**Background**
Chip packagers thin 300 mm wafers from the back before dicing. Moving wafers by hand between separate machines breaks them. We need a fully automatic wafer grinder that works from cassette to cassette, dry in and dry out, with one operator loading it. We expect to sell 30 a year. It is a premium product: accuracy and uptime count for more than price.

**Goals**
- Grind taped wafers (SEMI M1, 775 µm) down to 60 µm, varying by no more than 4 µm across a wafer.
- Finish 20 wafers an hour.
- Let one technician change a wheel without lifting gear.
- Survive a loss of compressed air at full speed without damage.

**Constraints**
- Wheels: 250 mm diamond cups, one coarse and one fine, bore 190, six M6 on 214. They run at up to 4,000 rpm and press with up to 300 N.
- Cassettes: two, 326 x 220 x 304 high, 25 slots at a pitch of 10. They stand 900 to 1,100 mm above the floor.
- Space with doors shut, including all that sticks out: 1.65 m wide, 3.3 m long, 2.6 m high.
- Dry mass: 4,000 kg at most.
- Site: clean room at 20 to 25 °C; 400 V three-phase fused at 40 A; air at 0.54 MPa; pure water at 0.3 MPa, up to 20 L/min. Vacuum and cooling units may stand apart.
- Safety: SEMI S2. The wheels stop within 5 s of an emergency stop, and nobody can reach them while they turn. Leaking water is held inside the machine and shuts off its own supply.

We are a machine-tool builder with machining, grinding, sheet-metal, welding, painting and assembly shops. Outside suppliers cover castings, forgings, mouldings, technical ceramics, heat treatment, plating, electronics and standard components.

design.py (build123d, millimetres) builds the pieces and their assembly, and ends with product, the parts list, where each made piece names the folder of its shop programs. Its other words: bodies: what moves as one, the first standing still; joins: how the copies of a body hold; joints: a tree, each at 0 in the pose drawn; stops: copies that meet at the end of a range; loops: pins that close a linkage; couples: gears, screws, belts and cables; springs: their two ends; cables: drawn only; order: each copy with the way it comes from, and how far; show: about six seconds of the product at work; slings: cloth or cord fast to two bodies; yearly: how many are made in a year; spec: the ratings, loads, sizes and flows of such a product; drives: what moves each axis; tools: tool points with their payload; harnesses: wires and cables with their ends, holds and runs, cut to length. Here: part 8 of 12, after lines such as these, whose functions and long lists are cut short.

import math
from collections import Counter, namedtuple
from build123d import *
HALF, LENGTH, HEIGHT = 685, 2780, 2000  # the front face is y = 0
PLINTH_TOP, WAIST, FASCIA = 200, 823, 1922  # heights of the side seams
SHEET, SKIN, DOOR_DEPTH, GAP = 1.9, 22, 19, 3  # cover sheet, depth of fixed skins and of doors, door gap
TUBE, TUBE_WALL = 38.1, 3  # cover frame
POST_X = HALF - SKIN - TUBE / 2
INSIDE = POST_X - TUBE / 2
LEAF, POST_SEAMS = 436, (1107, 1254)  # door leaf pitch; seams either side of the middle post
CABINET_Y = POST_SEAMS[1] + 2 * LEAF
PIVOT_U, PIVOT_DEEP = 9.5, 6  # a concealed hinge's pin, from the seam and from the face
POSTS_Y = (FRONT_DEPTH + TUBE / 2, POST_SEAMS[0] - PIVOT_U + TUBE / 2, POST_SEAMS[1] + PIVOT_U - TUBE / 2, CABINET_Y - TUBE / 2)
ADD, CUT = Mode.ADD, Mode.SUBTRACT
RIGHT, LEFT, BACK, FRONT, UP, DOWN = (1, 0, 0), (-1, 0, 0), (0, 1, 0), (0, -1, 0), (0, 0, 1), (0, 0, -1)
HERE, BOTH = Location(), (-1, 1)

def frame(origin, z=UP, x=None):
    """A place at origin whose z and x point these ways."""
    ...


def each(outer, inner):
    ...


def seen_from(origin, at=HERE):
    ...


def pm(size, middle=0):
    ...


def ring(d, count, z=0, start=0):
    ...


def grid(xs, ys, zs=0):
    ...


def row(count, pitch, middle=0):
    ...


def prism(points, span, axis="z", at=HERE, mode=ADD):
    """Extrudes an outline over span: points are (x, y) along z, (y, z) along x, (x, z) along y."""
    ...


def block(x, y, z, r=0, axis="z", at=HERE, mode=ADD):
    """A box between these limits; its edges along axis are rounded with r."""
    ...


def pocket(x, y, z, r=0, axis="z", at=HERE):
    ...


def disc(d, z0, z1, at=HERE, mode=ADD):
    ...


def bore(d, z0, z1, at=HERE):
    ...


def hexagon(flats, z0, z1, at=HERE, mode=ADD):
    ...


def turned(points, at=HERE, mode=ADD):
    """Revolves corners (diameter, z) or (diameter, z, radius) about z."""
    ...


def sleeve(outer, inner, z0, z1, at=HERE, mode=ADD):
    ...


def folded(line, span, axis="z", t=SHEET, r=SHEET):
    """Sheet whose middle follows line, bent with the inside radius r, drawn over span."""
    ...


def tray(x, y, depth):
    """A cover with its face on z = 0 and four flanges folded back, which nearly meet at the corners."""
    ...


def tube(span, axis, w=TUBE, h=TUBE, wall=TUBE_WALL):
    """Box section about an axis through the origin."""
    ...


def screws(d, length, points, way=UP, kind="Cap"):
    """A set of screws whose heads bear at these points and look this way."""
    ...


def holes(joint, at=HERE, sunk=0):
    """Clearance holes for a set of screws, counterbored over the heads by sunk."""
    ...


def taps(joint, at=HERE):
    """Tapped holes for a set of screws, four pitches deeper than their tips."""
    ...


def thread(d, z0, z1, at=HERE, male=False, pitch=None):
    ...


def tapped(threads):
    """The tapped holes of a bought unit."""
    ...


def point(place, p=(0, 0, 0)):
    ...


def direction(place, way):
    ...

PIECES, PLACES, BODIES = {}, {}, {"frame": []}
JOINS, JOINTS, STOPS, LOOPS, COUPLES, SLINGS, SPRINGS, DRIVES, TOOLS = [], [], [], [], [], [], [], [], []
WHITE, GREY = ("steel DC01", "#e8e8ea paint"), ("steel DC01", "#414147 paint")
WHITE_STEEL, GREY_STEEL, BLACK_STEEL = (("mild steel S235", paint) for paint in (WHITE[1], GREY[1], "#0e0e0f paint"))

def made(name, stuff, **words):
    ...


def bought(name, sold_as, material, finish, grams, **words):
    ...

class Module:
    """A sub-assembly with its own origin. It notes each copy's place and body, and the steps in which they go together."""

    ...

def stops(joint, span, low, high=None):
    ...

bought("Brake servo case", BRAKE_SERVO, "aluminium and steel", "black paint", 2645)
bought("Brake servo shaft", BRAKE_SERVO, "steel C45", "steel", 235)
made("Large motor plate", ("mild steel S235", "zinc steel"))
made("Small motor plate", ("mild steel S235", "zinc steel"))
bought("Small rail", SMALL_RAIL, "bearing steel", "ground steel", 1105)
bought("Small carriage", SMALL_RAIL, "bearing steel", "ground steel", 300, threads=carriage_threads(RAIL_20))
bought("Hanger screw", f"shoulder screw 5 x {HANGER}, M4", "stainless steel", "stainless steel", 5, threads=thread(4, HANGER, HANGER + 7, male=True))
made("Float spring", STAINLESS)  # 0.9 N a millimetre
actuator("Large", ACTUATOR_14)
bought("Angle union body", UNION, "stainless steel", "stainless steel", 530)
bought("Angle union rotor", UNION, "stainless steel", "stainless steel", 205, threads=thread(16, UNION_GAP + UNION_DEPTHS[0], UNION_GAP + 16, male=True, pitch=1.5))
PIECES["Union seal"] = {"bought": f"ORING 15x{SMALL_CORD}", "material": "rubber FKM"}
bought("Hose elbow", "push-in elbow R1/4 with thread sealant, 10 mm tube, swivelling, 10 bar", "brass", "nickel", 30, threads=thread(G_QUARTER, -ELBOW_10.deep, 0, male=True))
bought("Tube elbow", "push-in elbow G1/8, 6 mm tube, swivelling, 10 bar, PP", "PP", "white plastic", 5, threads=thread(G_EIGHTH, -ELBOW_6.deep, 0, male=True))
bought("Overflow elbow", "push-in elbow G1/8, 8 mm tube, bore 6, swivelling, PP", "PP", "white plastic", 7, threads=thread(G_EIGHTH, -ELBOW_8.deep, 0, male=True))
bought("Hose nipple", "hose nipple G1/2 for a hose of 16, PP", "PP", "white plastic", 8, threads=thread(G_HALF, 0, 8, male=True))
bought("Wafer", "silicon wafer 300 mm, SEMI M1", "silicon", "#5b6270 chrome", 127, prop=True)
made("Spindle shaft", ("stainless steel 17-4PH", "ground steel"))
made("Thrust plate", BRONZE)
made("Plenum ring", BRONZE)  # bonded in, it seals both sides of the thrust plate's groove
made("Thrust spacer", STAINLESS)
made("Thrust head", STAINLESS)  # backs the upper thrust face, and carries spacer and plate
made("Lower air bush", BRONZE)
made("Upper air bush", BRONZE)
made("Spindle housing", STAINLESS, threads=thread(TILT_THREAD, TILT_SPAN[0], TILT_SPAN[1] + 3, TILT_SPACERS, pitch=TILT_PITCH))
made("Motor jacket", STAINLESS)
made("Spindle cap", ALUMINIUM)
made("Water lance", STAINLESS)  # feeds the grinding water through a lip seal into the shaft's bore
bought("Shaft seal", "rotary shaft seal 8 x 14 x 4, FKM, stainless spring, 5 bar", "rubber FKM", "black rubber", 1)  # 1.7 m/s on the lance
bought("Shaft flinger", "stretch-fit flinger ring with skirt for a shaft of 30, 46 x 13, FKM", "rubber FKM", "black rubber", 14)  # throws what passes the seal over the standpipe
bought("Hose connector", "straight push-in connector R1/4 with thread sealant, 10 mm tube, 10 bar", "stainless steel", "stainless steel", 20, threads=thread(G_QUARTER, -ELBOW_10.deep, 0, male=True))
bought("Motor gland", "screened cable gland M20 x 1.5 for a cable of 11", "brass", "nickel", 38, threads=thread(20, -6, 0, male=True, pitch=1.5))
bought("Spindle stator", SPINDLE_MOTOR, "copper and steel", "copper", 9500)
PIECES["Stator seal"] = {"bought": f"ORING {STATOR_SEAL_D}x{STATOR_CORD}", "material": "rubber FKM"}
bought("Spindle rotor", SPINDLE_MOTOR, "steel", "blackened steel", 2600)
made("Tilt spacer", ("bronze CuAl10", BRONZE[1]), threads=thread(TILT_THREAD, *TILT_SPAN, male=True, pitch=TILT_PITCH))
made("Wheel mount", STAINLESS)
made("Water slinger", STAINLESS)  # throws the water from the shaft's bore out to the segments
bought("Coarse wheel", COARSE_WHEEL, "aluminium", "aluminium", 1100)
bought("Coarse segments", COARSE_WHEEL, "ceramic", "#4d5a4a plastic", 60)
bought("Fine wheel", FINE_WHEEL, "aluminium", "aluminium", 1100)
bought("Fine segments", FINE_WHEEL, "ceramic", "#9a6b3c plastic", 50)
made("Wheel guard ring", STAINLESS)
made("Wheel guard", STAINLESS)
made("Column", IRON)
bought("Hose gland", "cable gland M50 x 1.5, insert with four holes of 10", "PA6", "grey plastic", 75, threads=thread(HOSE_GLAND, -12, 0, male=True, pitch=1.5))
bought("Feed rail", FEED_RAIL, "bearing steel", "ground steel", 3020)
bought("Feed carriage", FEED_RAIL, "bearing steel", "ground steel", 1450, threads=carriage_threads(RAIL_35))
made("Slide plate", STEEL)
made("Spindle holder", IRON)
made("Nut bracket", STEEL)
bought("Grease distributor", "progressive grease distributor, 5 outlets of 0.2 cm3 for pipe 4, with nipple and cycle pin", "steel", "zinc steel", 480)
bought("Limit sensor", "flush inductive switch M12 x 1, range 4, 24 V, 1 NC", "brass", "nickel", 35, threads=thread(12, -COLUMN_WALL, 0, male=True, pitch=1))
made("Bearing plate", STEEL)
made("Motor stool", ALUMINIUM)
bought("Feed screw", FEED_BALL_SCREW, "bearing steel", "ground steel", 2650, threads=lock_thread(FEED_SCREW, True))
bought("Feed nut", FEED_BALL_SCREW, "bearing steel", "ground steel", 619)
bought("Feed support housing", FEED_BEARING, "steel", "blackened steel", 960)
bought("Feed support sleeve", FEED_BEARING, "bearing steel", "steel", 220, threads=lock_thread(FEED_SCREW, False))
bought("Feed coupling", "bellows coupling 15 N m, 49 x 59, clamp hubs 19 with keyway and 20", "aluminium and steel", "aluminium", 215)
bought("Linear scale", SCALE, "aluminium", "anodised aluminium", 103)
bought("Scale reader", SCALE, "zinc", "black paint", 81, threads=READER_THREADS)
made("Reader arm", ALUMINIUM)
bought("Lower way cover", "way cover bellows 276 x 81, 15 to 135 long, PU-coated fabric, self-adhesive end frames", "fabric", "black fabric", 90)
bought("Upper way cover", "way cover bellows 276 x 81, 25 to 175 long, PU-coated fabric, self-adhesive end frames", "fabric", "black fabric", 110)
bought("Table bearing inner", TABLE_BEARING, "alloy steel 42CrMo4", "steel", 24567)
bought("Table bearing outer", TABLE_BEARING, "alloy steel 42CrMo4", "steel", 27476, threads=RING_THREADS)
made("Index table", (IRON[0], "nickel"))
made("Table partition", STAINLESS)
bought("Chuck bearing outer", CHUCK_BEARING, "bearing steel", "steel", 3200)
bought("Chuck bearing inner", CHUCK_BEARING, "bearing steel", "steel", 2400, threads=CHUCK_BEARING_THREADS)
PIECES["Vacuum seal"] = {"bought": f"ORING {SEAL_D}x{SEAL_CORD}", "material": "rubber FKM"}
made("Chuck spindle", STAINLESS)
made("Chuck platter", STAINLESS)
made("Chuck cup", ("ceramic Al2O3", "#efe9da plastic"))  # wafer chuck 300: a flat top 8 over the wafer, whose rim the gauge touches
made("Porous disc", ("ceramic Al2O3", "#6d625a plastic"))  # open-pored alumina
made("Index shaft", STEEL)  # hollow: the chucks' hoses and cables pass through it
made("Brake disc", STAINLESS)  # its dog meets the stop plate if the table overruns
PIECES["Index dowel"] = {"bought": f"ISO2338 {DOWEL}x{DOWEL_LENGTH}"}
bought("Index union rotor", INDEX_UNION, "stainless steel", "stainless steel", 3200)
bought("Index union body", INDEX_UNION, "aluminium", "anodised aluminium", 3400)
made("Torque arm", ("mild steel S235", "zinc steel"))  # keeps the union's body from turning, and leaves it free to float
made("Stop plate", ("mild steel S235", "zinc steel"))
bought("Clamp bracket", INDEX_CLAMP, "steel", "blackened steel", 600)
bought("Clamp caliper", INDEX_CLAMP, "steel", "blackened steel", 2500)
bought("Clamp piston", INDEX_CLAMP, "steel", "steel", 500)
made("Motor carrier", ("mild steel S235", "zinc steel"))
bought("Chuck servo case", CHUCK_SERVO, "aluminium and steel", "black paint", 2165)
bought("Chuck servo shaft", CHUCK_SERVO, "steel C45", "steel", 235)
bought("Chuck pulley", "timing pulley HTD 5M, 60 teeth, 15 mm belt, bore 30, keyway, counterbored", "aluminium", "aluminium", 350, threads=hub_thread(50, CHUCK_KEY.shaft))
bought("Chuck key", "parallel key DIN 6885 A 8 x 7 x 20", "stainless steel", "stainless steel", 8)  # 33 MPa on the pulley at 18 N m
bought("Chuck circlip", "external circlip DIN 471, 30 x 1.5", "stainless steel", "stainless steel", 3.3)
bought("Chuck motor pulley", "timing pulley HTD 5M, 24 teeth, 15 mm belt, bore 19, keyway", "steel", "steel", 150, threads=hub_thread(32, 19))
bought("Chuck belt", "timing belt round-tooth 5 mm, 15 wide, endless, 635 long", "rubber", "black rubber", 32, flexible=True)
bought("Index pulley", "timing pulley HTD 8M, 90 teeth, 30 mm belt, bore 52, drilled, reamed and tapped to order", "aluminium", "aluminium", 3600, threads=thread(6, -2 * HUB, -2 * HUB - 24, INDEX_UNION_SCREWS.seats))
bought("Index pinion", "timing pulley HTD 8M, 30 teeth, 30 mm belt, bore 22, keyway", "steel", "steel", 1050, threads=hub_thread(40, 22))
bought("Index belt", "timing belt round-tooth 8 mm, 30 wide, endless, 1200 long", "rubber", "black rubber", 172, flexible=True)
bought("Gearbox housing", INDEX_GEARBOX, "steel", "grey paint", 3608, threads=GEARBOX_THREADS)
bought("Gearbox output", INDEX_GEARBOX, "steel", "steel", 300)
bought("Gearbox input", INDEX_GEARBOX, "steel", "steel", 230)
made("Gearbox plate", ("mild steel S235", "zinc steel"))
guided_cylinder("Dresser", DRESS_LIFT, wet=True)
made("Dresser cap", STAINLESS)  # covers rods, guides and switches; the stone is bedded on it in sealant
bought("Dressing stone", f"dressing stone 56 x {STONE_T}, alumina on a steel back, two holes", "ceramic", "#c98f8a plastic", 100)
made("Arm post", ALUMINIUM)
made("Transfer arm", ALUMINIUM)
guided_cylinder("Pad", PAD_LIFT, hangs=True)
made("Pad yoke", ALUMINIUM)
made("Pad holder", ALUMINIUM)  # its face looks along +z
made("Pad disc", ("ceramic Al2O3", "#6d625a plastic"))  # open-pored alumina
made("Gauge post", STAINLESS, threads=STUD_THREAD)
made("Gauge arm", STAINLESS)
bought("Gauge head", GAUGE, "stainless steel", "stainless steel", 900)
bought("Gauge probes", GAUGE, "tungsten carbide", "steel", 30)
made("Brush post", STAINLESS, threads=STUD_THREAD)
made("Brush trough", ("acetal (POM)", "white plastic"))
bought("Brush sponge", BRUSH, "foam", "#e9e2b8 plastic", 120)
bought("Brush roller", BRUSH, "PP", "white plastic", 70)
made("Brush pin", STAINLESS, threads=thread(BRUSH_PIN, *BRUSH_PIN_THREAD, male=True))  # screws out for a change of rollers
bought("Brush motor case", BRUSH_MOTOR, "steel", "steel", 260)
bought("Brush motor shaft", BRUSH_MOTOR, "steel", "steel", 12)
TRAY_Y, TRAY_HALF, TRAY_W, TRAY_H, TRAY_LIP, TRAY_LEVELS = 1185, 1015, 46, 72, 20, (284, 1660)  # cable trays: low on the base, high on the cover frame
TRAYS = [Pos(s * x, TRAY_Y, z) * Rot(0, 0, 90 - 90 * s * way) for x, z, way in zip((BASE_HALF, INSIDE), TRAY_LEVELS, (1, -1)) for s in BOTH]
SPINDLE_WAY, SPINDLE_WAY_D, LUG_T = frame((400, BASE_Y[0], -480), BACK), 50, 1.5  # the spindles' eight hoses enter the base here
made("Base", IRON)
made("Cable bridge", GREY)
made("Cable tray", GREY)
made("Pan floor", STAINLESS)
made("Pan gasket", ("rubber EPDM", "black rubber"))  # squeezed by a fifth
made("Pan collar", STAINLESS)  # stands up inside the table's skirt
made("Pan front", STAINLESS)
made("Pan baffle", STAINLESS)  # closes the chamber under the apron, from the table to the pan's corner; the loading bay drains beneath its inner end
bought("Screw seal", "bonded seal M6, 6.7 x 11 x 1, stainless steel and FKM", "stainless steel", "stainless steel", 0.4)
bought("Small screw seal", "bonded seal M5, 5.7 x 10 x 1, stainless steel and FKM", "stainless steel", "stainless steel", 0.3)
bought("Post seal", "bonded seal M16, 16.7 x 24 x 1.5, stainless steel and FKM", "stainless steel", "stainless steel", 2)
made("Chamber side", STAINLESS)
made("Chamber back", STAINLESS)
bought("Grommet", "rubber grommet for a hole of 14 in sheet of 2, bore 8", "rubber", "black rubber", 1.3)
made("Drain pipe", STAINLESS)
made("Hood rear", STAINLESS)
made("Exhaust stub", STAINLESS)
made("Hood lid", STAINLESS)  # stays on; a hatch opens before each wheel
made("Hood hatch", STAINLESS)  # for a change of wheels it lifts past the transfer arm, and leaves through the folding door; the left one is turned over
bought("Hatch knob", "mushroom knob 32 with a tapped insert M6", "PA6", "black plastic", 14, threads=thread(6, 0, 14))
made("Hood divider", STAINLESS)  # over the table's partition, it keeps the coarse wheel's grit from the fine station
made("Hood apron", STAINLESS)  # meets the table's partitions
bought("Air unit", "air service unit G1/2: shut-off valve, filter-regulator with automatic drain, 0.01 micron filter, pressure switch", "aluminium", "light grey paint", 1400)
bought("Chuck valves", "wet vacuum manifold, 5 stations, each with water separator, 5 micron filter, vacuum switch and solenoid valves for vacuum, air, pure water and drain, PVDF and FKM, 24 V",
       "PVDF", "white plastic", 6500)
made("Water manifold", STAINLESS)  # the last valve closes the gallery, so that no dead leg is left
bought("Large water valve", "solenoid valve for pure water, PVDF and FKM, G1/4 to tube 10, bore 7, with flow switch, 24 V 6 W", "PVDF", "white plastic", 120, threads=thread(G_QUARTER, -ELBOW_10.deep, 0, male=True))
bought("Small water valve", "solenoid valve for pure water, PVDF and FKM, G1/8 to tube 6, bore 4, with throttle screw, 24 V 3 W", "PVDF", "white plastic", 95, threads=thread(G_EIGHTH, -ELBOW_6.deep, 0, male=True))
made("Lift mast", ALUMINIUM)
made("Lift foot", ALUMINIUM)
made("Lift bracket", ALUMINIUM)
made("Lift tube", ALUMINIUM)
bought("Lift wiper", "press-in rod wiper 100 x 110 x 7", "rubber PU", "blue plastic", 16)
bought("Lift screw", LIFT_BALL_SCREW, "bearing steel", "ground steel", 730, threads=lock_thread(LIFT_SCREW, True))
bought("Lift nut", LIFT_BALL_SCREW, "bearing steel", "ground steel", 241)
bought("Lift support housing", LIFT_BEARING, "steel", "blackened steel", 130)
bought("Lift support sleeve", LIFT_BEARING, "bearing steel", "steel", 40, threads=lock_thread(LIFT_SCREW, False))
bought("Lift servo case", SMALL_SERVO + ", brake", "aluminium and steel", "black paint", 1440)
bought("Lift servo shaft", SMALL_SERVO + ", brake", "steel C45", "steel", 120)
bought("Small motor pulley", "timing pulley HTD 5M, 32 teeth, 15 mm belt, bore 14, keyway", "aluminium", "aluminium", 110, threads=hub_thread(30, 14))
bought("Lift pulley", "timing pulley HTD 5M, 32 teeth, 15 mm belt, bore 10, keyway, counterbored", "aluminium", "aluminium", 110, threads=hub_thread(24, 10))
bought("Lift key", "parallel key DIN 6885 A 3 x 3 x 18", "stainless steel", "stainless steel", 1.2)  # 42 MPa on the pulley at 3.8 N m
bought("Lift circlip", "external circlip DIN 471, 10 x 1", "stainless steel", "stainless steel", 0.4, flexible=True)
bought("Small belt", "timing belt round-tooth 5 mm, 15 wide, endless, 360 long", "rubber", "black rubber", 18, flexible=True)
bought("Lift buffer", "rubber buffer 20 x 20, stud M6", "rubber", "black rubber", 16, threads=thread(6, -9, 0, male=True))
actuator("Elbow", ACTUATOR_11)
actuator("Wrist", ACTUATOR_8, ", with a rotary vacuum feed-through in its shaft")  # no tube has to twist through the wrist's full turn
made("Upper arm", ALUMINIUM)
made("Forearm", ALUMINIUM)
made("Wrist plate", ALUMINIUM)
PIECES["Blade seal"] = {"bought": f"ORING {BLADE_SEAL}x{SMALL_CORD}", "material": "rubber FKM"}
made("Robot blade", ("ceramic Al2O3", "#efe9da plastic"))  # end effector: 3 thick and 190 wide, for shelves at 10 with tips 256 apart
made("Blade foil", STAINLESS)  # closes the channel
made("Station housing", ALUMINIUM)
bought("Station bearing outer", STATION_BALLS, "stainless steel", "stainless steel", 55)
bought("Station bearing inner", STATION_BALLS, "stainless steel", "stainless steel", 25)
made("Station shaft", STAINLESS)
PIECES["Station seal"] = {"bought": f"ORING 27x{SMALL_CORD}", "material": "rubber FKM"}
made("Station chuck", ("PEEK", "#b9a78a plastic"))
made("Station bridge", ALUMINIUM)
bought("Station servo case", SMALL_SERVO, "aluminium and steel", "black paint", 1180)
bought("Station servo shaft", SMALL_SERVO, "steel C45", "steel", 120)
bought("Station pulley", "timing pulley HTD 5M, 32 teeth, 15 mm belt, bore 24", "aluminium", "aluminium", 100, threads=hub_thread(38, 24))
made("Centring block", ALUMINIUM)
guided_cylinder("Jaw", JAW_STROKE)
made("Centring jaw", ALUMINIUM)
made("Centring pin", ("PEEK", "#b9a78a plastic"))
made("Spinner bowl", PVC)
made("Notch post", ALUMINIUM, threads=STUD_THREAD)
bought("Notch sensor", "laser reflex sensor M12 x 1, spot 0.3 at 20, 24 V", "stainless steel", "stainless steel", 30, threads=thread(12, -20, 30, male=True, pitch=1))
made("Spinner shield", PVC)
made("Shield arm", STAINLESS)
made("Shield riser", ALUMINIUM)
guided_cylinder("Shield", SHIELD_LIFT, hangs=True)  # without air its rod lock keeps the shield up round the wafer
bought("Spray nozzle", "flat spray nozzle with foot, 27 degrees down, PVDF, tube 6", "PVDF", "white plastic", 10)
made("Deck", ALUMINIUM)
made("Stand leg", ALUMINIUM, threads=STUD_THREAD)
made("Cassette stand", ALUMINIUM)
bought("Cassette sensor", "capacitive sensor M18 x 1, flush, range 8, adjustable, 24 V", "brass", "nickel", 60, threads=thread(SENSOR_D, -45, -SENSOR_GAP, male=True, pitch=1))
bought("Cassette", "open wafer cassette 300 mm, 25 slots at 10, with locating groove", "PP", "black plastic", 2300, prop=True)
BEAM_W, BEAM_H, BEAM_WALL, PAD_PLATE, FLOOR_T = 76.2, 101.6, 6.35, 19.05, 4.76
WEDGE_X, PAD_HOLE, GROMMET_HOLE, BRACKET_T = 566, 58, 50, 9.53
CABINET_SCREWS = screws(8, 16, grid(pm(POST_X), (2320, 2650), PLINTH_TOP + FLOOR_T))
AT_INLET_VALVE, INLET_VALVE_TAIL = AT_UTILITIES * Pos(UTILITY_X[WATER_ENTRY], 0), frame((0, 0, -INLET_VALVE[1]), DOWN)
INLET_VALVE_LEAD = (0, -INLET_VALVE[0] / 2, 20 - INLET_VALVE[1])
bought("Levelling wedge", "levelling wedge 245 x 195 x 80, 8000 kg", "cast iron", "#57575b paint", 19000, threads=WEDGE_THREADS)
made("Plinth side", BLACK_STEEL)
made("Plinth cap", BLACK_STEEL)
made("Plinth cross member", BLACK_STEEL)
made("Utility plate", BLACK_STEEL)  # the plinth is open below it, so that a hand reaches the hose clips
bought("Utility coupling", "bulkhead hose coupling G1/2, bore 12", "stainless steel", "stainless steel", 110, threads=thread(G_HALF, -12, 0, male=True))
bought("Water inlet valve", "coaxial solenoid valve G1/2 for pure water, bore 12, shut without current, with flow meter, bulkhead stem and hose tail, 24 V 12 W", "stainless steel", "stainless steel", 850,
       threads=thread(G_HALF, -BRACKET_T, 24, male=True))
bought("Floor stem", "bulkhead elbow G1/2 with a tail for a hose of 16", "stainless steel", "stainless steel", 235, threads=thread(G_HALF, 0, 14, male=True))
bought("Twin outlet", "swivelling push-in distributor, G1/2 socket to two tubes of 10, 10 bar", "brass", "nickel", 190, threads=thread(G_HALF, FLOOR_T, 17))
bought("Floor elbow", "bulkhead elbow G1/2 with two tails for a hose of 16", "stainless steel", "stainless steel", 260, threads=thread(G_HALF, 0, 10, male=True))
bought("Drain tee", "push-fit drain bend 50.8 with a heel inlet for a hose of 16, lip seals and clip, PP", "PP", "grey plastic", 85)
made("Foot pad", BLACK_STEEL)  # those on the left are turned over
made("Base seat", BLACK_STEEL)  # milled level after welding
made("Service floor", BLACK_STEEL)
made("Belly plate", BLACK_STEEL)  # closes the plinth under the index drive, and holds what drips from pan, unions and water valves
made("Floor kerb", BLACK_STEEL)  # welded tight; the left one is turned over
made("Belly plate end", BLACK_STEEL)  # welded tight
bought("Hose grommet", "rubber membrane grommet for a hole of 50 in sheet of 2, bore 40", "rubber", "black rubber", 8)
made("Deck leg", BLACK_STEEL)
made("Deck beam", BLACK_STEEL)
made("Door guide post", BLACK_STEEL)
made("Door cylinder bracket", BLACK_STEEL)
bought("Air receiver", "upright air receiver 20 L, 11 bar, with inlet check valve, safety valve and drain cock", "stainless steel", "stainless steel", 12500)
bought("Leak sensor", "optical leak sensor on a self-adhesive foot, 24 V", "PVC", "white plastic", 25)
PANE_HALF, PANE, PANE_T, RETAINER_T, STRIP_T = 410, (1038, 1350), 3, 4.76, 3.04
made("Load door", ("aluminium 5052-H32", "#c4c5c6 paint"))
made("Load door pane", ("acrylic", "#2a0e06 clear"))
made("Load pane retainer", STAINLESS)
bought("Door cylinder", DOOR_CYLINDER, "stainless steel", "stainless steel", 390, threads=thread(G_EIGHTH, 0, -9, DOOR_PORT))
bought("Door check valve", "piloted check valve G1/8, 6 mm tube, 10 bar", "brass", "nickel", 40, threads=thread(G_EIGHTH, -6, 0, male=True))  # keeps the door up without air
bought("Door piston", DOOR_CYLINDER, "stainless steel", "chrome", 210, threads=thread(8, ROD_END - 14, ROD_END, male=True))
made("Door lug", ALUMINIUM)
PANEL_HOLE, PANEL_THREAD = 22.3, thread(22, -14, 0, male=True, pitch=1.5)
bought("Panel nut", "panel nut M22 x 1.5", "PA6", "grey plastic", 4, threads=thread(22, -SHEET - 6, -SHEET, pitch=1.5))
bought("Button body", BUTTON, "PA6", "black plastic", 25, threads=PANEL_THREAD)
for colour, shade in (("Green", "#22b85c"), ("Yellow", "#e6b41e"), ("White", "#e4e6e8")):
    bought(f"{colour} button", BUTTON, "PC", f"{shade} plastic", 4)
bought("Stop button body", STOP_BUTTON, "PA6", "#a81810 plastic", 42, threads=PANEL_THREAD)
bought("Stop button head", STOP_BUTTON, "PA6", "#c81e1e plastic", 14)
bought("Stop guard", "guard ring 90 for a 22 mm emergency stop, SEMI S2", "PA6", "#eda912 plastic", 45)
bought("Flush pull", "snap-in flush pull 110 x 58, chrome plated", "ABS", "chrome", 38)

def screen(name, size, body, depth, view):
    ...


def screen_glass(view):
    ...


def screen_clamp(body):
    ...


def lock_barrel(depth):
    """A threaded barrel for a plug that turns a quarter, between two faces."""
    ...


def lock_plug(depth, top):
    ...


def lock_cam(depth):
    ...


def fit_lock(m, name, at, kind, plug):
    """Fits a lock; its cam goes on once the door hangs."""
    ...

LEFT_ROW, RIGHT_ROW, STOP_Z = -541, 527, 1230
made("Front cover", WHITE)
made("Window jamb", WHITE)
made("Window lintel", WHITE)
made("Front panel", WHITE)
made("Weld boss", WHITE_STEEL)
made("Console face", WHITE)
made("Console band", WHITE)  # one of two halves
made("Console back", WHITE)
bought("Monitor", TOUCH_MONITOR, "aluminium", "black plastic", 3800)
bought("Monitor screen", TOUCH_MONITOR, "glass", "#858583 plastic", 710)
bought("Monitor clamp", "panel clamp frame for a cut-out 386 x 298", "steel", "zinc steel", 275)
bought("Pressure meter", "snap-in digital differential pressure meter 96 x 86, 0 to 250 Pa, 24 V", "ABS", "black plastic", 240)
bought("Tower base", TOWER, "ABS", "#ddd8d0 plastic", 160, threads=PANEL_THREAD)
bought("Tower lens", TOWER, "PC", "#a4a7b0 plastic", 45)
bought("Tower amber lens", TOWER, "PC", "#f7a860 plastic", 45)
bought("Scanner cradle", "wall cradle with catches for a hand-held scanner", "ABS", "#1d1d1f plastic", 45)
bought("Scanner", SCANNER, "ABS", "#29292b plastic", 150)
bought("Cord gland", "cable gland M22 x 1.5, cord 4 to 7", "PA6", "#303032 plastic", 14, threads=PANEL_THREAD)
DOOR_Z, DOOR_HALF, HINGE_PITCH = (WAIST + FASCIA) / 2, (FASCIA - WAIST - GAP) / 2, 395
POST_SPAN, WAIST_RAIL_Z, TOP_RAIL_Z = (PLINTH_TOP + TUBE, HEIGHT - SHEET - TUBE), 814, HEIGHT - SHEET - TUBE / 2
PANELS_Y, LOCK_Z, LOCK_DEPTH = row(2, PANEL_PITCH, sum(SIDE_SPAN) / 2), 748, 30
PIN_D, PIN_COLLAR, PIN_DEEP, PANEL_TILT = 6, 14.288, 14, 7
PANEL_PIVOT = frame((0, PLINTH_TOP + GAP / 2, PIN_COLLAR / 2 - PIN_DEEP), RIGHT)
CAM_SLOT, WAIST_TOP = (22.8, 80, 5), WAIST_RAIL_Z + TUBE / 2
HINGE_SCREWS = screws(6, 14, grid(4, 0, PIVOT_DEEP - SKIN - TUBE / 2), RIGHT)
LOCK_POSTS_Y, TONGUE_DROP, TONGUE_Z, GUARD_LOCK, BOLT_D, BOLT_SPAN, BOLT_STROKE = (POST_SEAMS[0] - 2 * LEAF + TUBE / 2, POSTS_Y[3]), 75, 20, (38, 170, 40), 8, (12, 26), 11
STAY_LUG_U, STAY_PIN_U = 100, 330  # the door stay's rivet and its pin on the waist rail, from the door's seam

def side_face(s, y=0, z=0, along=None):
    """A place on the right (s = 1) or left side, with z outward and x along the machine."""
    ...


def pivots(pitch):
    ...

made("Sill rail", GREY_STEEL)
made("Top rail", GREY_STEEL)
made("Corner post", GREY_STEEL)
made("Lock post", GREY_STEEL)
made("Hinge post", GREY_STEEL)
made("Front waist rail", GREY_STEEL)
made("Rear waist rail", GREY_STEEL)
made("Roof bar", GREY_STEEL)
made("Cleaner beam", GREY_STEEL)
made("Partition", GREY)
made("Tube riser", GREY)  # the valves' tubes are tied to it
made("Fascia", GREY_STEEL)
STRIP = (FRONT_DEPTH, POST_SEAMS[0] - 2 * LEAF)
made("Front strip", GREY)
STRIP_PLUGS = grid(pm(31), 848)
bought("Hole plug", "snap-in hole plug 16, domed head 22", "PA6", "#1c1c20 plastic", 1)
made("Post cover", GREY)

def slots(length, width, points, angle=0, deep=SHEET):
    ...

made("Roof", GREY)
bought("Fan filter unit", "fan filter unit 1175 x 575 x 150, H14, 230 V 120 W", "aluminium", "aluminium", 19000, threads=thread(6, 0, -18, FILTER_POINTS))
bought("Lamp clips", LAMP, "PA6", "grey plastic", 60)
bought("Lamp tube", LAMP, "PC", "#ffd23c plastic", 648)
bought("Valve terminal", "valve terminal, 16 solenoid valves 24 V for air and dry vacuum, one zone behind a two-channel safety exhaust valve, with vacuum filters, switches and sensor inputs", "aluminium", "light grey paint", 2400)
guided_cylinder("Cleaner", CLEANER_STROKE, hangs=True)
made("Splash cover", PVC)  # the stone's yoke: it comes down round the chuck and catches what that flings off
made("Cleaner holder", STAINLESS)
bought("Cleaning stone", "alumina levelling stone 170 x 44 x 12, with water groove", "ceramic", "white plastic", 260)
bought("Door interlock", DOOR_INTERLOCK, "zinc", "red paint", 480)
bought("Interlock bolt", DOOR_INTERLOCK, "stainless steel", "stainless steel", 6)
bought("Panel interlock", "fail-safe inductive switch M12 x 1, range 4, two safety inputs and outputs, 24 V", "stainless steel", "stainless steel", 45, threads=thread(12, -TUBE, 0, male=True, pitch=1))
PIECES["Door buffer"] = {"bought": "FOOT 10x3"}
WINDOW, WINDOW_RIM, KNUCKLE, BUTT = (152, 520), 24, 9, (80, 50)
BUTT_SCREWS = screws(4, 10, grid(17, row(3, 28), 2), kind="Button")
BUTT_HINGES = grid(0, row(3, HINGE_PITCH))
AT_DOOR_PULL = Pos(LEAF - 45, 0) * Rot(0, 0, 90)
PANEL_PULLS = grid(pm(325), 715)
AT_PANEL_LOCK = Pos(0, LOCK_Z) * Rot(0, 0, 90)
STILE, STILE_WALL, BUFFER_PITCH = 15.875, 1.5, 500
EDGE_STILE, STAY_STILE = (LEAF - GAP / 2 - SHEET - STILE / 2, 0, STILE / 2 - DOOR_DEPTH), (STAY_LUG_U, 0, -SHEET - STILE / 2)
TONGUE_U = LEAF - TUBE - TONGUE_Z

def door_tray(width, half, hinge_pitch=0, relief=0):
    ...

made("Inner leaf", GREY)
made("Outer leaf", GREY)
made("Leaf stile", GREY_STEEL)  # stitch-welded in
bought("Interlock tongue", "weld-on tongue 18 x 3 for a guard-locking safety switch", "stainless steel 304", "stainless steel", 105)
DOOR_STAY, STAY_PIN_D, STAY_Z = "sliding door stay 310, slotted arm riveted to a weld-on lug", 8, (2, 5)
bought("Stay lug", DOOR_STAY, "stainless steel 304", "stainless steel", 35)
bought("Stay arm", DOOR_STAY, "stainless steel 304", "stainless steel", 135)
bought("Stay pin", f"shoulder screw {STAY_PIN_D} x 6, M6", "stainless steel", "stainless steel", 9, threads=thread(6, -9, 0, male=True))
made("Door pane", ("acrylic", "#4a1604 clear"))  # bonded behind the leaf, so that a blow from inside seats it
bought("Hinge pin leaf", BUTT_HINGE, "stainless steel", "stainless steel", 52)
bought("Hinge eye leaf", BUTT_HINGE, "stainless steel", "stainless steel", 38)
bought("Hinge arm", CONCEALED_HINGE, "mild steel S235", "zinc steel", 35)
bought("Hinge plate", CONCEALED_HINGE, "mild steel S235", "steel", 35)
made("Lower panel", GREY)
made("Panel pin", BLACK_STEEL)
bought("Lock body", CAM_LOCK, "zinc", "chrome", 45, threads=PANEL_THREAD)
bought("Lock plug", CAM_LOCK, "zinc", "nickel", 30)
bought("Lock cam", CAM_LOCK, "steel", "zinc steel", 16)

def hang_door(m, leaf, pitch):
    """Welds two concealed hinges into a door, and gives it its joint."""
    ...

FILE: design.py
def fit_side(machine, s):
    out, hand, k = (s, 0, 0), "right" if s > 0 else "left", (s + 3) // 2
    machine.put("Hole plug", each(side_face(s, sum(STRIP) / 2), STRIP_PLUGS), out, snap=f"Front strip-{k}")
    for bay, end in enumerate(("front", "rear")):
        waist, name = f"{end.title()} waist rail-{k}", f"{hand} {end}"
        m = Module(f"{name} lower panel", side_face(s, PANELS_Y[bay]), f"{name} panel")
        panel = m.put("Lower panel")
        m.put("Flush pull", PANEL_PULLS, snap=panel)
        m.joint(m.body, "hinge", PANEL_PIVOT, (0, PANEL_TILT), "frame", lifts_off=True, after={f"{name} lock": 90})
        tilted = {"at": JOINTS[-1]["at"], "axis": JOINTS[-1]["axis"], "angle": PANEL_TILT / 2}
        fit_lock(m, f"{name} lock", AT_PANEL_LOCK, "Lock", "Lock plug")
        stops(m.body, (0, PANEL_TILT), (panel, waist), (panel, f"Panel pin-{4 * k + 2 * bay - 3}"))
        machine.take(m, [(0, 0, 16), (150 * s, 0, 0)], turn=tilted)
        machine.put("Lock cam", m.at * AT_PANEL_LOCK, [(-4 * s, 0, 0), (0, 0, -15), (-30 * s, 0, 0), (0, 0, 200), (150 * s, 0, 0)], body=f"{name} lock")
        b, bolt, stay = BOTH[bay], f"{name} bolt", f"{name} stay"
        at = side_face(s, POST_SEAMS[bay], DOOR_Z, b)
        spots = [(LEAF - 30, WAIST + 4), *[(LEAF + EDGE_STILE[0], z) for z in pm(BUFFER_PITCH, DOOR_Z)]]
        seats = [frame((s * (HALF - SKIN), POST_SEAMS[bay] + b * u, z), (-s, 0, 0)) for u, z in spots]
        buffer = machine.put("Door buffer", seats[0], out, glue=waist)
        shut = machine.put("Door buffer", seats[1:], out, glue=(f"Lock post-{k}", f"Corner post-{2 * k}")[bay])
        inner, outer = Module(f"{name} leaves", at, f"{name} door"), Module(f"{name} outer leaf", at * Pos(LEAF, 0), f"{name} fold")
        first, second = inner.put("Inner leaf"), outer.put("Outer leaf")
        stiles = [leaf.put("Leaf stile", place, DOWN, weld=sheet) for leaf, place, sheet in ((inner, STAY_STILE, first), (outer, EDGE_STILE, second))]
        outer.put("Interlock tongue", (TONGUE_U, -s * b * TONGUE_DROP), DOWN, weld=[second, stiles[1]])
        hang_door(inner, first, HINGE_PITCH)
        JOINTS[-1]["after"] = {bolt: BOLT_STROKE}
        rivet, pin_at = ((s * POST_X, POST_SEAMS[bay] + b * u, WAIST_TOP) for u in (STAY_LUG_U, STAY_PIN_U))
        lug, arm = inner.unit(at.inverse(), [("Stay lug", None, frame(rivet, UP, out)), ("Stay arm", stay, frame(rivet, UP, (0, b, 0)))], DOWN)
        JOINS.append([lug, stiles[0], "weld"])
        machine.joint(stay, "hinge", rivet, on=inner.body)
        LOOPS.append({"between": [stay, "frame"], "type": "slot", "at": point(Pos(pin_at), (0, 0, sum(STAY_Z) / 2)), "axis": list(UP), "along": [0, b, 0]})
        inner.put("Door pane", way=DOWN, glue=first)
        outer.put("Door pane", way=DOWN, glue=second)
        pull = outer.put("Flush pull", AT_DOOR_PULL, snap=second)
        inner.unit(each((LEAF, 0), BUTT_HINGES), [("Hinge pin leaf", None, Rot(0, 0, 180)), ("Hinge eye leaf", outer.body)])
        inner.screw(BUTT_SCREWS, each(Pos(LEAF, 0) * Rot(0, 0, 180), BUTT_HINGES))
        inner.take(outer, DOWN)
        inner.screw(BUTT_SCREWS, each((LEAF, 0), BUTT_HINGES), outer.body)
        outer.joint(outer.body, "hinge", frame((0, 0, KNUCKLE / 2), FRONT), (0, 180), inner.body, after={bolt: BOLT_STROKE})
        stops(outer.body, (0, 180), (stiles[1], shut[0]), (pull, first))
        machine.take(inner, out, aside={f"Interlock bolt-{2 * k + bay - 1}": [0, -b * BOLT_STROKE, 0]})
        stay_pin = machine.put("Stay pin", pin_at, [(0, 0, 320), (-80 * s, 0, 0), (0, 1600 - pin_at[1], 0), (0, 0, 900)])
        stops(inner.body, (0, 90), (first, buffer), (arm, stay_pin))
        machine.screw(HINGE_SCREWS, each(at, pivots(HINGE_PITCH)), then=[(-80 * s, 0, 0), (0, 0, 1100)])


# ============================================================ rear cabinet
CABINET_SPAN, CABINET_Z, CABINET_DOOR_HALF, CABINET_HINGES = (CABINET_Y + GAP / 2, LENGTH), 1099, 793, 620
SIDE_DOOR_Y, SIDE_DOOR, REAR_DOOR, LATCH_IN = 2241.5, 439, INSIDE + PIVOT_U, 46.5
CABINET_POSTS_Y = (SIDE_DOOR_Y + PIVOT_U - TUBE / 2, LENGTH - SKIN - TUBE / 2)
AT_SIDE_DOOR = side_face(1, SIDE_DOOR_Y, CABINET_Z)
AT_BULKHEAD = frame((0, CABINET_POSTS_Y[0] - TUBE / 2 - SHEET, CABINET_Z), FRONT)
AT_TOUCH_PANEL, TOUCH, TOUCH_CUT, TOUCH_VIEW = Pos(SIDE_DOOR / 2 + 4, 1410 - CABINET_Z), (400, 310), (382, 291), (350, 250)
PENDANT_Y, PENDANT_Z, PENDANT, CORD_Z = 2170, 1054, (64, 140, 30), 696
AT_SIDE_STOP, AT_PENDANT, AT_CORD_GLAND = (side_face(1, PENDANT_Y + dy, z) for dy, z in ((4, STOP_Z - 3), (0, PENDANT_Z), (4, CORD_Z)))
ROOF_FANS, FAN_POINTS = grid(pm(300), 2560), [(v, v, 0) for v in pm(52.5)]
CABINET_ROOF_SCREWS = screws(4, 10, grid(pm(540), CABINET_POSTS_Y, HEIGHT), kind="Button")
FAN_SCREWS = screws(4, 10, FAN_POINTS, kind="Button")
AT_MAIN_SWITCH, DOOR_STUD = side_face(-1, 2600, 1500), frame((70, -400, -SHEET), DOWN, FRONT)
MAINS_ENTRY, UNIT_EXITS = (-590, 2600), grid((-490, -410), 2660)  # the cables of the vacuum unit and the chiller leave beside the supply
EARTH_SEAT = 16
EARTH_SCREW = screws(6, 14, [(0, 0, EARTH_SEAT + LUG_T)])
EARTH_STUDS = {"Cabinet floor-1": frame((-450, 2480, PLINTH_TOP + FLOOR_T), UP, LEFT), "Service floor-1": frame((-470, 420, PLINTH_TOP + FLOOR_T), UP, LEFT),  # each wire leaves along x
               "Corner post-1": frame((-INSIDE, POSTS_Y[0] - 5, 1905), RIGHT, DOWN), "Front cover-1": frame((-590, SHEET, 1900), BACK, DOWN),
               "Cabinet post-2": frame((POST_X + 8, CABINET_POSTS_Y[0] + TUBE / 2, 500), BACK, UP),
               **{f"Cabinet post-{k}": frame((s * INSIDE, CABINET_POSTS_Y[1] - 8, z), (-s, 0, 0), way) for k, s, z, way in zip((3, 4), BOTH, (1640, 540), (DOWN, UP))}}
MAINS_GLAND, MAINS_D = 32, 20
VALVE_GLAND, VALVE_EXIT = 22, tuple(point(AT_INLET_VALVE, INLET_VALVE_LEAD)[:2])
CABINET_PLAN = (pm(HALF - SKIN), (CABINET_SPAN[0], LENGTH - SKIN))


def door_opening(span):
    pocket((span[0] - GAP / 2, span[1] + GAP / 2), pm(CABINET_DOOR_HALF + GAP, CABINET_Z), (-SHEET, 0), 2)


made("Cabinet right side", WHITE)
def make_cabinet_right_side():
    with BuildPart() as p:
        tray(CABINET_SPAN, (PLINTH_TOP, HEIGHT), SKIN)
        door_opening((SIDE_DOOR_Y, SIDE_DOOR_Y + SIDE_DOOR))
        bore(PANEL_HOLE, -SHEET, 0, seen_from(side_face(1), [AT_SIDE_STOP, AT_CORD_GLAND]))
    return p.part


made("Cabinet left side", WHITE)
def make_cabinet_left_side():
    with BuildPart() as p:
        tray((-CABINET_SPAN[1], -CABINET_SPAN[0]), (PLINTH_TOP, HEIGHT), SKIN)
        bore(PANEL_HOLE, -SHEET, 0, seen_from(side_face(-1), AT_MAIN_SWITCH))
    return p.part


made("Cabinet back", WHITE)
def make_cabinet_back():
    with BuildPart() as p:
        tray(CABINET_PLAN[0], (PLINTH_TOP, HEIGHT), SKIN)
        door_opening(pm(REAR_DOOR))
    return p.part


made("Cabinet floor", WHITE_STEEL)
def make_cabinet_floor():
    with BuildPart() as p:
        block(*CABINET_PLAN, (0, FLOOR_T))
        bore(MAINS_GLAND, 0, FLOOR_T, MAINS_ENTRY)  # M32 x 1.5
        bore(20, 0, FLOOR_T, UNIT_EXITS)  # M20 x 1.5
        bore(VALVE_GLAND, 0, FLOOR_T, VALVE_EXIT)  # M22 x 1.5
        holes(CABINET_SCREWS, (0, 0, -PLINTH_TOP))
    return p.part


bought("Earth stud", "weld-on earthing stud, tapped M6, with a bright contact face 16", "stainless steel", "stainless steel", 22, threads=thread(EARTH_SCREW.d, 2, EARTH_SEAT))
def make_earth_stud():
    with BuildPart() as p:
        disc(16, 0, EARTH_SEAT)
        bore(EARTH_SCREW.d, 2, EARTH_SEAT)
    return p.part


def fit_earth_stud(m, host, at):
    """The screw leaves room for a ring lug."""
    stud = m.put("Earth stud", at, tuple(direction(at, UP)), 10, weld=host)
    m.screw(EARTH_SCREW, at)
    return stud


MAIN_SWITCH = "main switch 3-pole 40 A, 400 V, centre mounting 22, padlockable, with detent"
bought("Main switch front", MAIN_SWITCH, "PA6", "#eda912 plastic", 45, threads=PANEL_THREAD)
def make_main_switch_front():
    with BuildPart() as p:
        block(pm(33), pm(33), (0, 5), 5)
        lock_barrel(SKIN)
    return p.part


bought("Main switch knob", MAIN_SWITCH, "PA6", "#c81e1e plastic", 40)
def make_main_switch_knob():
    with BuildPart() as p:
        lock_plug(SKIN, 6)
        disc(56, 5.2, 12)
        block(pm(6), pm(27), (12, 32), 4)
        bore(8, -6, 6, frame((0, 16, 22), RIGHT))  # padlock
    return p.part


bought("Main switch contacts", MAIN_SWITCH, "PA6", "grey plastic", 190, threads=thread(22, -14, -SHEET, pitch=1.5))
def make_main_switch_contacts():
    with BuildPart() as p:
        block(pm(27), pm(35), (-60, -SHEET), 3)
        bore(22, -SKIN - 4, 0)
        bore(7, -60, -52, grid(row(3, 16), pm(26)))  # terminals
        sockets("Main switch contacts")
    return p.part


bought("Mains gland", "cable gland M32 x 1.5 for a cable of 20", "brass", "nickel", 85, threads=thread(MAINS_GLAND, -9, 0, male=True, pitch=1.5))
def make_mains_gland():
    with BuildPart() as p:
        hexagon(36, 0, 6)
        turned([(0, -9), (MAINS_GLAND, -9), (MAINS_GLAND, 0), (35, 0), (35, 28, 5), (0, 28)])
        bore(MAINS_D, -9, 28)
    return p.part


made("Cabinet roof", WHITE)
def make_cabinet_roof():
    with BuildPart() as p:
        block(*CABINET_PLAN, (-SHEET, 0))
        slots(84, 8, each(ROOF_FANS, grid(0, row(7, 14))))
        holes(FAN_SCREWS, ROOF_FANS)
        holes(CABINET_ROOF_SCREWS, (0, 0, -HEIGHT))
    return p.part


made("Cabinet post", WHITE_STEEL)
def make_cabinet_post():
    with BuildPart() as p:
        tube((PLINTH_TOP + FLOOR_T, HEIGHT - SHEET), "z")
        taps(HINGE_SCREWS, seen_from(Pos(POST_X, CABINET_POSTS_Y[0]), each(AT_SIDE_DOOR, pivots(CABINET_HINGES))))
    return p.part


made("Cabinet top bar", WHITE_STEEL)
def make_cabinet_top_bar():
    with BuildPart() as p:
        tube(pm(INSIDE), "x")
        taps(CABINET_ROOF_SCREWS, (0, -CABINET_POSTS_Y[0], -TOP_RAIL_Z))
    return p.part


ENTRIES = [frame((point(at, (TRAY_W / 2, 0, 0))[0], AT_BULKHEAD.position.Y + SHEET, at.position.Z + 18), FRONT) for at in TRAYS]  # each tray's cables pass a grommet
made("Bulkhead", GREY)  # keeps the wet side from the electrics
def make_bulkhead():
    with BuildPart() as p:
        block(CABINET_PLAN[0], (PLINTH_TOP + FLOOR_T - CABINET_Z, HEIGHT - SHEET - CABINET_Z), (-SHEET, 0))
        block(pm(HALF - SHEET), pm(885), (-SHEET, 0))
        bore(GROMMET_HOLE, 0, SHEET, seen_from(AT_BULKHEAD, ENTRIES))
    return p.part


made("Door stop strip", WHITE)  # the latches' cams close behind it
def make_door_stop_strip():
    with BuildPart() as p:
        block(pm(19), (PLINTH_TOP + SHEET, HEIGHT - SHEET), (-DOOR_DEPTH - STRIP_T, -DOOR_DEPTH))
    return p.part


SIDE_LATCH, REAR_LATCH = Pos(SIDE_DOOR - LATCH_IN, -56), Pos(REAR_DOOR - LATCH_IN, 20)
made("Cabinet side door", WHITE)
def make_cabinet_side_door():
    with BuildPart() as p:
        door_tray(SIDE_DOOR, CABINET_DOOR_HALF, CABINET_HINGES)
        pocket(pm(TOUCH_CUT[0] / 2), pm(TOUCH_CUT[1] / 2), (-SHEET, 0), at=AT_TOUCH_PANEL)
        bore(PANEL_HOLE, -SHEET, 0, SIDE_LATCH)
        slots(12, 6, [(x, y) for k, y in enumerate(row(9, 21, 492 - CABINET_Z)) for x in row(17 - k % 2, 21, SIDE_DOOR / 2)])
    return p.part


made("Cabinet rear door", WHITE)
def make_cabinet_rear_door():
    with BuildPart() as p:
        door_tray(REAR_DOOR, CABINET_DOOR_HALF, CABINET_HINGES)
        bore(PANEL_HOLE, -SHEET, 0, REAR_LATCH)
        slots(90, 6, grid(row(4, 105, REAR_DOOR / 2), row(6, 21, -640) + row(6, 21, 640)))
    return p.part


LATCH, LATCH_DEPTH = "flush swing-handle latch 26 x 126, quarter turn, with detent, released by a key", 22.3
bought("Latch body", LATCH, "zinc", "#dcdcde paint", 110, threads=PANEL_THREAD)
def make_latch_body():
    with BuildPart() as p:
        block(pm(13), (-14, 112), (0, 2), 6)
        lock_barrel(LATCH_DEPTH)
    return p.part


bought("Latch handle", LATCH, "zinc", "chrome", 70)
def make_latch_handle():
    with BuildPart() as p:
        lock_plug(LATCH_DEPTH, 3)
        block(pm(6), (0, 108), (2.2, 6), 3)
        disc(18, 2.2, 8)
        disc(11, 6, 7, (0, 96))  # key cylinder
        pocket(pm(0.8), pm(3.5, 96), (3, 7))
    return p.part


bought("Latch cam", LATCH, "steel", "zinc steel", 16)
def make_latch_cam():
    return lock_cam(LATCH_DEPTH)


TOUCH_PANEL = "touch panel 15 inch, cut-out 382 x 291, 24 V 24 W"
bought("Touch panel", TOUCH_PANEL, "aluminium", "#8f9092 paint", 4000)
def make_touch_panel():
    return screen("Touch panel", TOUCH, TOUCH_CUT, 45, TOUCH_VIEW)


bought("Touch panel screen", TOUCH_PANEL, "glass", "#858583 plastic", 700)
def make_touch_panel_screen():
    return screen_glass(TOUCH_VIEW)


bought("Touch panel clamp", "panel clamp frame for a cut-out 382 x 291", "steel", "zinc steel", 275)
def make_touch_panel_clamp():
    return screen_clamp(TOUCH_CUT)


HAND_PENDANT, AT_HANDWHEEL = "handwheel pendant 64 x 140, 100 pulses, 5 V, magnets in its back, coiled cord", Pos(0, -30, PENDANT[2])
bought("Pendant", HAND_PENDANT, "ABS", "#161618 plastic", 330)
def make_pendant():
    with BuildPart() as p:
        block(pm(PENDANT[0] / 2), pm(PENDANT[1] / 2), (0, PENDANT[2]), 10)
        fillet(p.edges().group_by(Axis.Z)[-1], 3)
        block(pm(22), (60, 96), (8, 20), 14)  # hanging loop
        pocket(pm(12), (70, 87), (0, 20), 7)
        turned([(0, 0), (20, 0), (16, 15), (0, 15)], grid(pm(15), 24, PENDANT[2]))  # axis and step selectors
        turned([(0, 0), (18, 0), (10, 26), (8, 62), (0, 62)], frame((0, -PENDANT[1] / 2, 18), FRONT))
        bore(5, 40, 62, frame((0, -PENDANT[1] / 2, 18), FRONT))
        bore(40.1, 0, 5)
        bore(8.1, -12, 0, AT_HANDWHEEL)
        bore(14.1, -12.05, -5.95, AT_HANDWHEEL)
    return p.part

PIECES["Pendant magnet"] = {"bought": "MAGNET 40x5"}  # holds about 18 N along the painted sheet, against the 5.5 N of pendant and cord
def make_pendant_magnet():
    with BuildPart() as p:
        disc(40, 0, 5)
    return p.part


bought("Pendant plate", HAND_PENDANT, "aluminium", "#e2e2e0 paint", 6)
def make_pendant_plate():
    with BuildPart() as p:
        block(pm(27), (6, 65), (PENDANT[2], PENDANT[2] + 1), 5)
        bore(21, 0, 40, grid(pm(15), 24))
    return p.part


bought("Handwheel", HAND_PENDANT, "aluminium", "aluminium", 70)
def make_handwheel():
    with BuildPart() as p:
        turned([(0, -12), (14, -12), (14, -6), (8, -6), (8, 0.3), (58, 0.3), (58, 4), (48, 9), (42, 9), (42, 20, 2), (0, 20)])
        bore(5, 11, 20, ring(44, 12))
        disc(8, 20, 32, (0, -13))
    return p.part


bought("Coiled cord", HAND_PENDANT, "rubber PU", "#161618 plastic", 210, flexible=True)
def make_coiled_cord():
    top, low, end = Vector(-16, -254, 18), Vector(-25, -512, 10), Vector(4, CORD_Z - PENDANT_Z, 34)
    turn = low + Vector(0, 0, 11)
    with BuildPart() as p:
        disc(5, 40, 70, frame((0, -PENDANT[1] / 2, 18), FRONT))
        for a, b in ((Vector(0.2, -PENDANT[1] / 2 - 68, 18.2), top + Vector(0, -3, 0)), (end + Vector(0, 0, 2), Vector(end.X, end.Y, 5))):  # straight ends
            disc(5, 0, (b - a).length, Location(Plane(a, z_dir=b - a)))
        for a, b in ((low + Vector(-0.3, -2, 0), top), (2 * turn - low + Vector(0, -2, 0), end + Vector(0, 4, 0))):
            count = round((b - a).length / 6)
            step = (b - a).length / count
            turned([(0, 0), *[corner for k in range(count) for corner in ((14, k * step), (19, (k + 0.5) * step))], (14, count * step), (0, count * step)], Location(Plane(a, z_dir=b - a)))
        with BuildSketch(Plane(low, z_dir=FRONT)) as section:
            Circle(9)
        revolve(section.sketch, Axis(turn, LEFT), 180)
    return p.part


bought("Cabinet fan", "fan 120 x 38, 24 V 12 W, 240 m3/h", "PBT", "black plastic", 330, threads=thread(4, 0, -10, FAN_POINTS))
def make_cabinet_fan():
    with BuildPart() as p:
        block(pm(60), pm(60), (-38, 0), 6)
        sleeve(114, 50, -38, 0, mode=CUT)
        block((20, 58), pm(3), (-4, 0), at=[Rot(0, 0, a) for a in range(0, 360, 90)])
        tapped(PIECES["Cabinet fan"]["threads"])
        sockets("Cabinet fan")
    return p.part


# ============================================================ control gear
# Origin: the middle of the mounting plate's face, as seen from behind the machine.
PLATE_T, PLATE_X, PLATE_OFF = 2.66, 540, 60
AT_PLATE = frame((0, AT_BULKHEAD.position.Y + SHEET + PLATE_OFF + PLATE_T, CABINET_Z), BACK, LEFT)
PLATE_SCREWS = screws(6, 14, grid(pm(PLATE_X), pm(700)))
DIN_ROWS, DUCT_ROWS, DIN_HIGH, GEAR_EAR = (620, 350, -640), (755, 485, 215, -95, -500, -770), 7.5, 13
DUCT_W, DUCT_H, DUCT_PITCH, DUCT_SLOT, DUCT_SILL, SIDE_DUCT_X, PLATE_SPAN = 80, 100, 20, 15, 10, 590, (-840, 795)
ROW_SPAN, ROW_END, TRUNK_BEND = pm(SIDE_DUCT_X - DUCT_W / 2 - 3), SIDE_DUCT_X - 70, 75  # from ROW_END on, a harness turns into the side duct
CABLE_WINDOWS, CABLE_WINDOW = seen_from(AT_PLATE, ENTRIES), (pm(25), pm(45))  # the trays' cables come through the plate into the side ducts
SIDE_DUCT_SCREWS = screws(4, 10, grid(0, (-680, 0, 720), 1), kind="Button")
RAIL_CLIP = [(17.7, 0), (17.7, -1), (17, -1), (18.5, -5)]  # for a rail of 35, EN 60715
BOARD, BOARD_T, BOARD_Z, AT_CARRIER = (190, 72), 1.6, 10, Pos(0, DIN_ROWS[2], DIN_HIGH)
BRANCHES = {"computer": (2.5, 4), "controller and modules": (3.6, 5), "gauge amplifier": (0.5, 2), "safety relays": (3.3, 5), "water valves": (1.9, 3),
            "screens": (2, 3), "left fan": (0.5, 2), "right fan": (0.5, 2)}  # amperes drawn from 24 V, and of the fuse
BOARD_TERMINALS = grid(row(len(BRANCHES) + 1, 20), BOARD[1] / 2 - 8)  # the supply's, then one a branch
STRIP_SCREWS = screws(4, 10, grid(pm(420), 0, 1), kind="Button")
Gear = namedtuple("Gear", "sold_as size grams finish points")
SCREWED_GEAR = {
    "Servo drive": Gear("three-axis servo amplifier, 0.75 kW each, 230 V, two-channel safe stop (SS1, then torque off), 130 x 168 x 195", (130, 168, 195), 3300, "dark grey plastic", grid((-380, -180), 60)),
    "Small servo drive": Gear("three-axis servo amplifier, 0.4 kW each, 230 V, two-channel safe stop (SS1, then torque off), 85 x 168 x 195", (85, 168, 195), 1900, "dark grey plastic", [(20, 60)]),
    "Spindle inverter": Gear("frequency inverter 7.5 kW, 400 V, 17 A, two-channel safe stop, with heat sink and fan, 150 x 232 x 232", (150, 232, 232), 3600, "dark grey plastic", grid((-400, -200), -300)),
    "Braking resistor": Gear("braking resistor 75 ohm, 15 kJ a stop, in a finned case with thermal switch", (80, 200, 60), 1300, "aluminium", grid((240, 340, 140), 60)),
    "Line filter": Gear("mains filter 3-phase and neutral, 400 V 42 A", (85, 250, 90), 1900, "aluminium", [(0, -300)]),
    "Computer": Gear("fanless industrial computer 24 V 60 W", (260, 230, 80), 3500, "black paint", [(300, -300)])}
RAIL_GEAR = {
    "Main breaker": Gear("moulded-case breaker and isolator 3-pole 40 A, 400 V, lockable", (76, 130, 70), 660, "dark grey plastic", [(500, DIN_ROWS[0])]),
    "Supply terminals": Gear("covered distribution block, 4 bars of 9 ways of 16 mm2, 400 V 76 A", (90, 85, 70), 320, "grey plastic", [(500, DIN_ROWS[1]), *grid((400, -120), DIN_ROWS[0])]),
    "Feeder breaker": Gear("miniature circuit breaker 3-pole 32 A, 400 V", (54, 85, 70), 360, "white plastic", [(80, DIN_ROWS[0])]),
    "Circuit breaker": Gear("miniature circuit breaker 3-pole 10 A, 400 V", (54, 85, 70), 340, "white plastic", grid((260, 200, 140, -200), DIN_ROWS[0])),
    "Pump breaker": Gear("motor-protective circuit breaker 3-pole 2.5 to 4 A, 400 V", (45, 90, 78), 280, "grey plastic", [(320, DIN_ROWS[0])]),
    "Contactor": Gear("safety contactor 3-pole 40 A, coil 24 V", (55, 115, 125), 950, "grey plastic", grid((20, -40), DIN_ROWS[0])),
    "Handler contactor": Gear("safety contactor 25 A at 24 V DC, coil 24 V", (45, 85, 95), 420, "grey plastic", grid((-200, -140), DIN_ROWS[2])),
    "Power supply": Gear("rail power supply 24 V 20 A 480 W", (85, 125, 128), 1040, "aluminium", grid((-300, -400), DIN_ROWS[0])),
    "Controller": Gear("motion controller for 16 axes, 24 V 15 W", (130, 100, 75), 520, "dark grey plastic", [(-380, DIN_ROWS[1])]),
    "Input output module": Gear("PLC module 32 in, 32 out, short-circuit-proof, 105 wide, 24 V", (105, 100, 75), 450, "dark grey plastic", grid((-240, -120), DIN_ROWS[1])),
    "Safety relay": Gear("two-channel safety relay, 2 NO at once and 2 NO delayed, 24 V", (22.5, 99, 114), 200, "yellow plastic", grid((-40, 0, 40), DIN_ROWS[1])),
    "Standstill monitor": Gear("two-channel standstill monitor for a motor's own voltage, 690 V, with broken-wire check, 2 NO, 24 V", (22.5, 99, 114), 220, "yellow plastic", grid((80, 120), DIN_ROWS[1])),
    "Gauge amplifier": Gear("gauge amplifier, four probes, 24 V", (70, 110, 100), 450, "grey plastic", [(180, DIN_ROWS[1])]),
    "Actuator driver": Gear("three-axis servo driver 24 V, 5 A each", (90, 110, 100), 620, "black plastic", grid((280, 380), DIN_ROWS[1])),
    "Branch breaker": Gear("electronic circuit breaker 24 V DC, three channels of 10 A, 10 A and 2 A", (45, 90, 100), 180, "grey plastic", [(140, DIN_ROWS[2])]),
    "Terminal row": Gear("40 two-tier rail terminals 2.5 mm2, with feed terminals 10 mm2, earth terminals, bridges and end stops", (210, 50, 70), 620, "grey plastic", grid((340, -340), DIN_ROWS[2]))}
for gear_name, gear in (SCREWED_GEAR | RAIL_GEAR).items():
    bought(gear_name, gear.sold_as, "PC", gear.finish, gear.grams)


def gear_screws(gear):
    return screws(4, 10, grid(0, pm(gear.size[1] / 2 - 6), 4), kind="Button")


def control_gear(name):
    w, h, d = (SCREWED_GEAR | RAIL_GEAR)[name].size
    with BuildPart() as p:
        if name in SCREWED_GEAR:
            block(pm(w / 2), pm(h / 2), (0, 4))
            block(pm(w / 2), pm(h / 2 - GEAR_EAR), (4, d))
            pocket(pm(2), pm(h / 2), (6, 13), at=grid(row(int(w // 12), 10), 0))  # cooling ducts
            holes(gear_screws(SCREWED_GEAR[name]))
        else:
            side = [*RAIL_CLIP, (h / 2, -5), (h / 2, 0.7 * d), (0.3 * h, 0.7 * d), (0.3 * h, d)]
            prism(side + [(-y, z) for y, z in side[::-1]], pm(w / 2), "x")
            bore(4, 0.7 * d - 6, d, grid(row(max(2, int(w // 17)), min(17, w / 2)), pm(0.4 * h)))  # clamping screws
        pocket(pm(0.3 * w), (0, 0.2 * h), (d - 2, d))
        sockets(name)
    return p.part


made("Plate channel", GREY)
def make_plate_channel():
    near, far = -1.5 * PLATE_T, -PLATE_OFF - PLATE_T / 2
    with BuildPart() as p:
        folded([(15, near), (-15, near), (-15, far), (15, far)], pm(760), "y", PLATE_T, PLATE_T)
        taps(PLATE_SCREWS, (PLATE_X, 0))
    return p.part


made("Mounting plate", ("galvanised steel DX51D", "zinc steel"))
def make_mounting_plate():
    with BuildPart() as p:
        block(pm(SIDE_DUCT_X + DUCT_W / 2 + 3), PLATE_SPAN, (-PLATE_T, 0), 5)
        pocket(*CABLE_WINDOW, pm(100), 10, at=CABLE_WINDOWS)
        taps(SIDE_DUCT_SCREWS, grid(pm(SIDE_DUCT_X), 0))
        holes(PLATE_SCREWS)
        taps(STRIP_SCREWS, grid(0, DIN_ROWS + DUCT_ROWS))
        for gear in SCREWED_GEAR.values():
            taps(gear_screws(gear), gear.points)
    return p.part


bought("Mounting rail", "top-hat rail 35 x 7.5, 1090 long, EN 60715", "steel", "zinc steel", 300)
def make_mounting_rail():
    side = [(13.5, 0), (13.5, DIN_HIGH - 1), (17.5, DIN_HIGH - 1), (17.5, DIN_HIGH), (12.5, DIN_HIGH), (12.5, 1)]
    with BuildPart() as p:
        prism(side + [(-y, z) for y, z in side[::-1]], pm(545), "x")
        holes(STRIP_SCREWS)
    return p.part
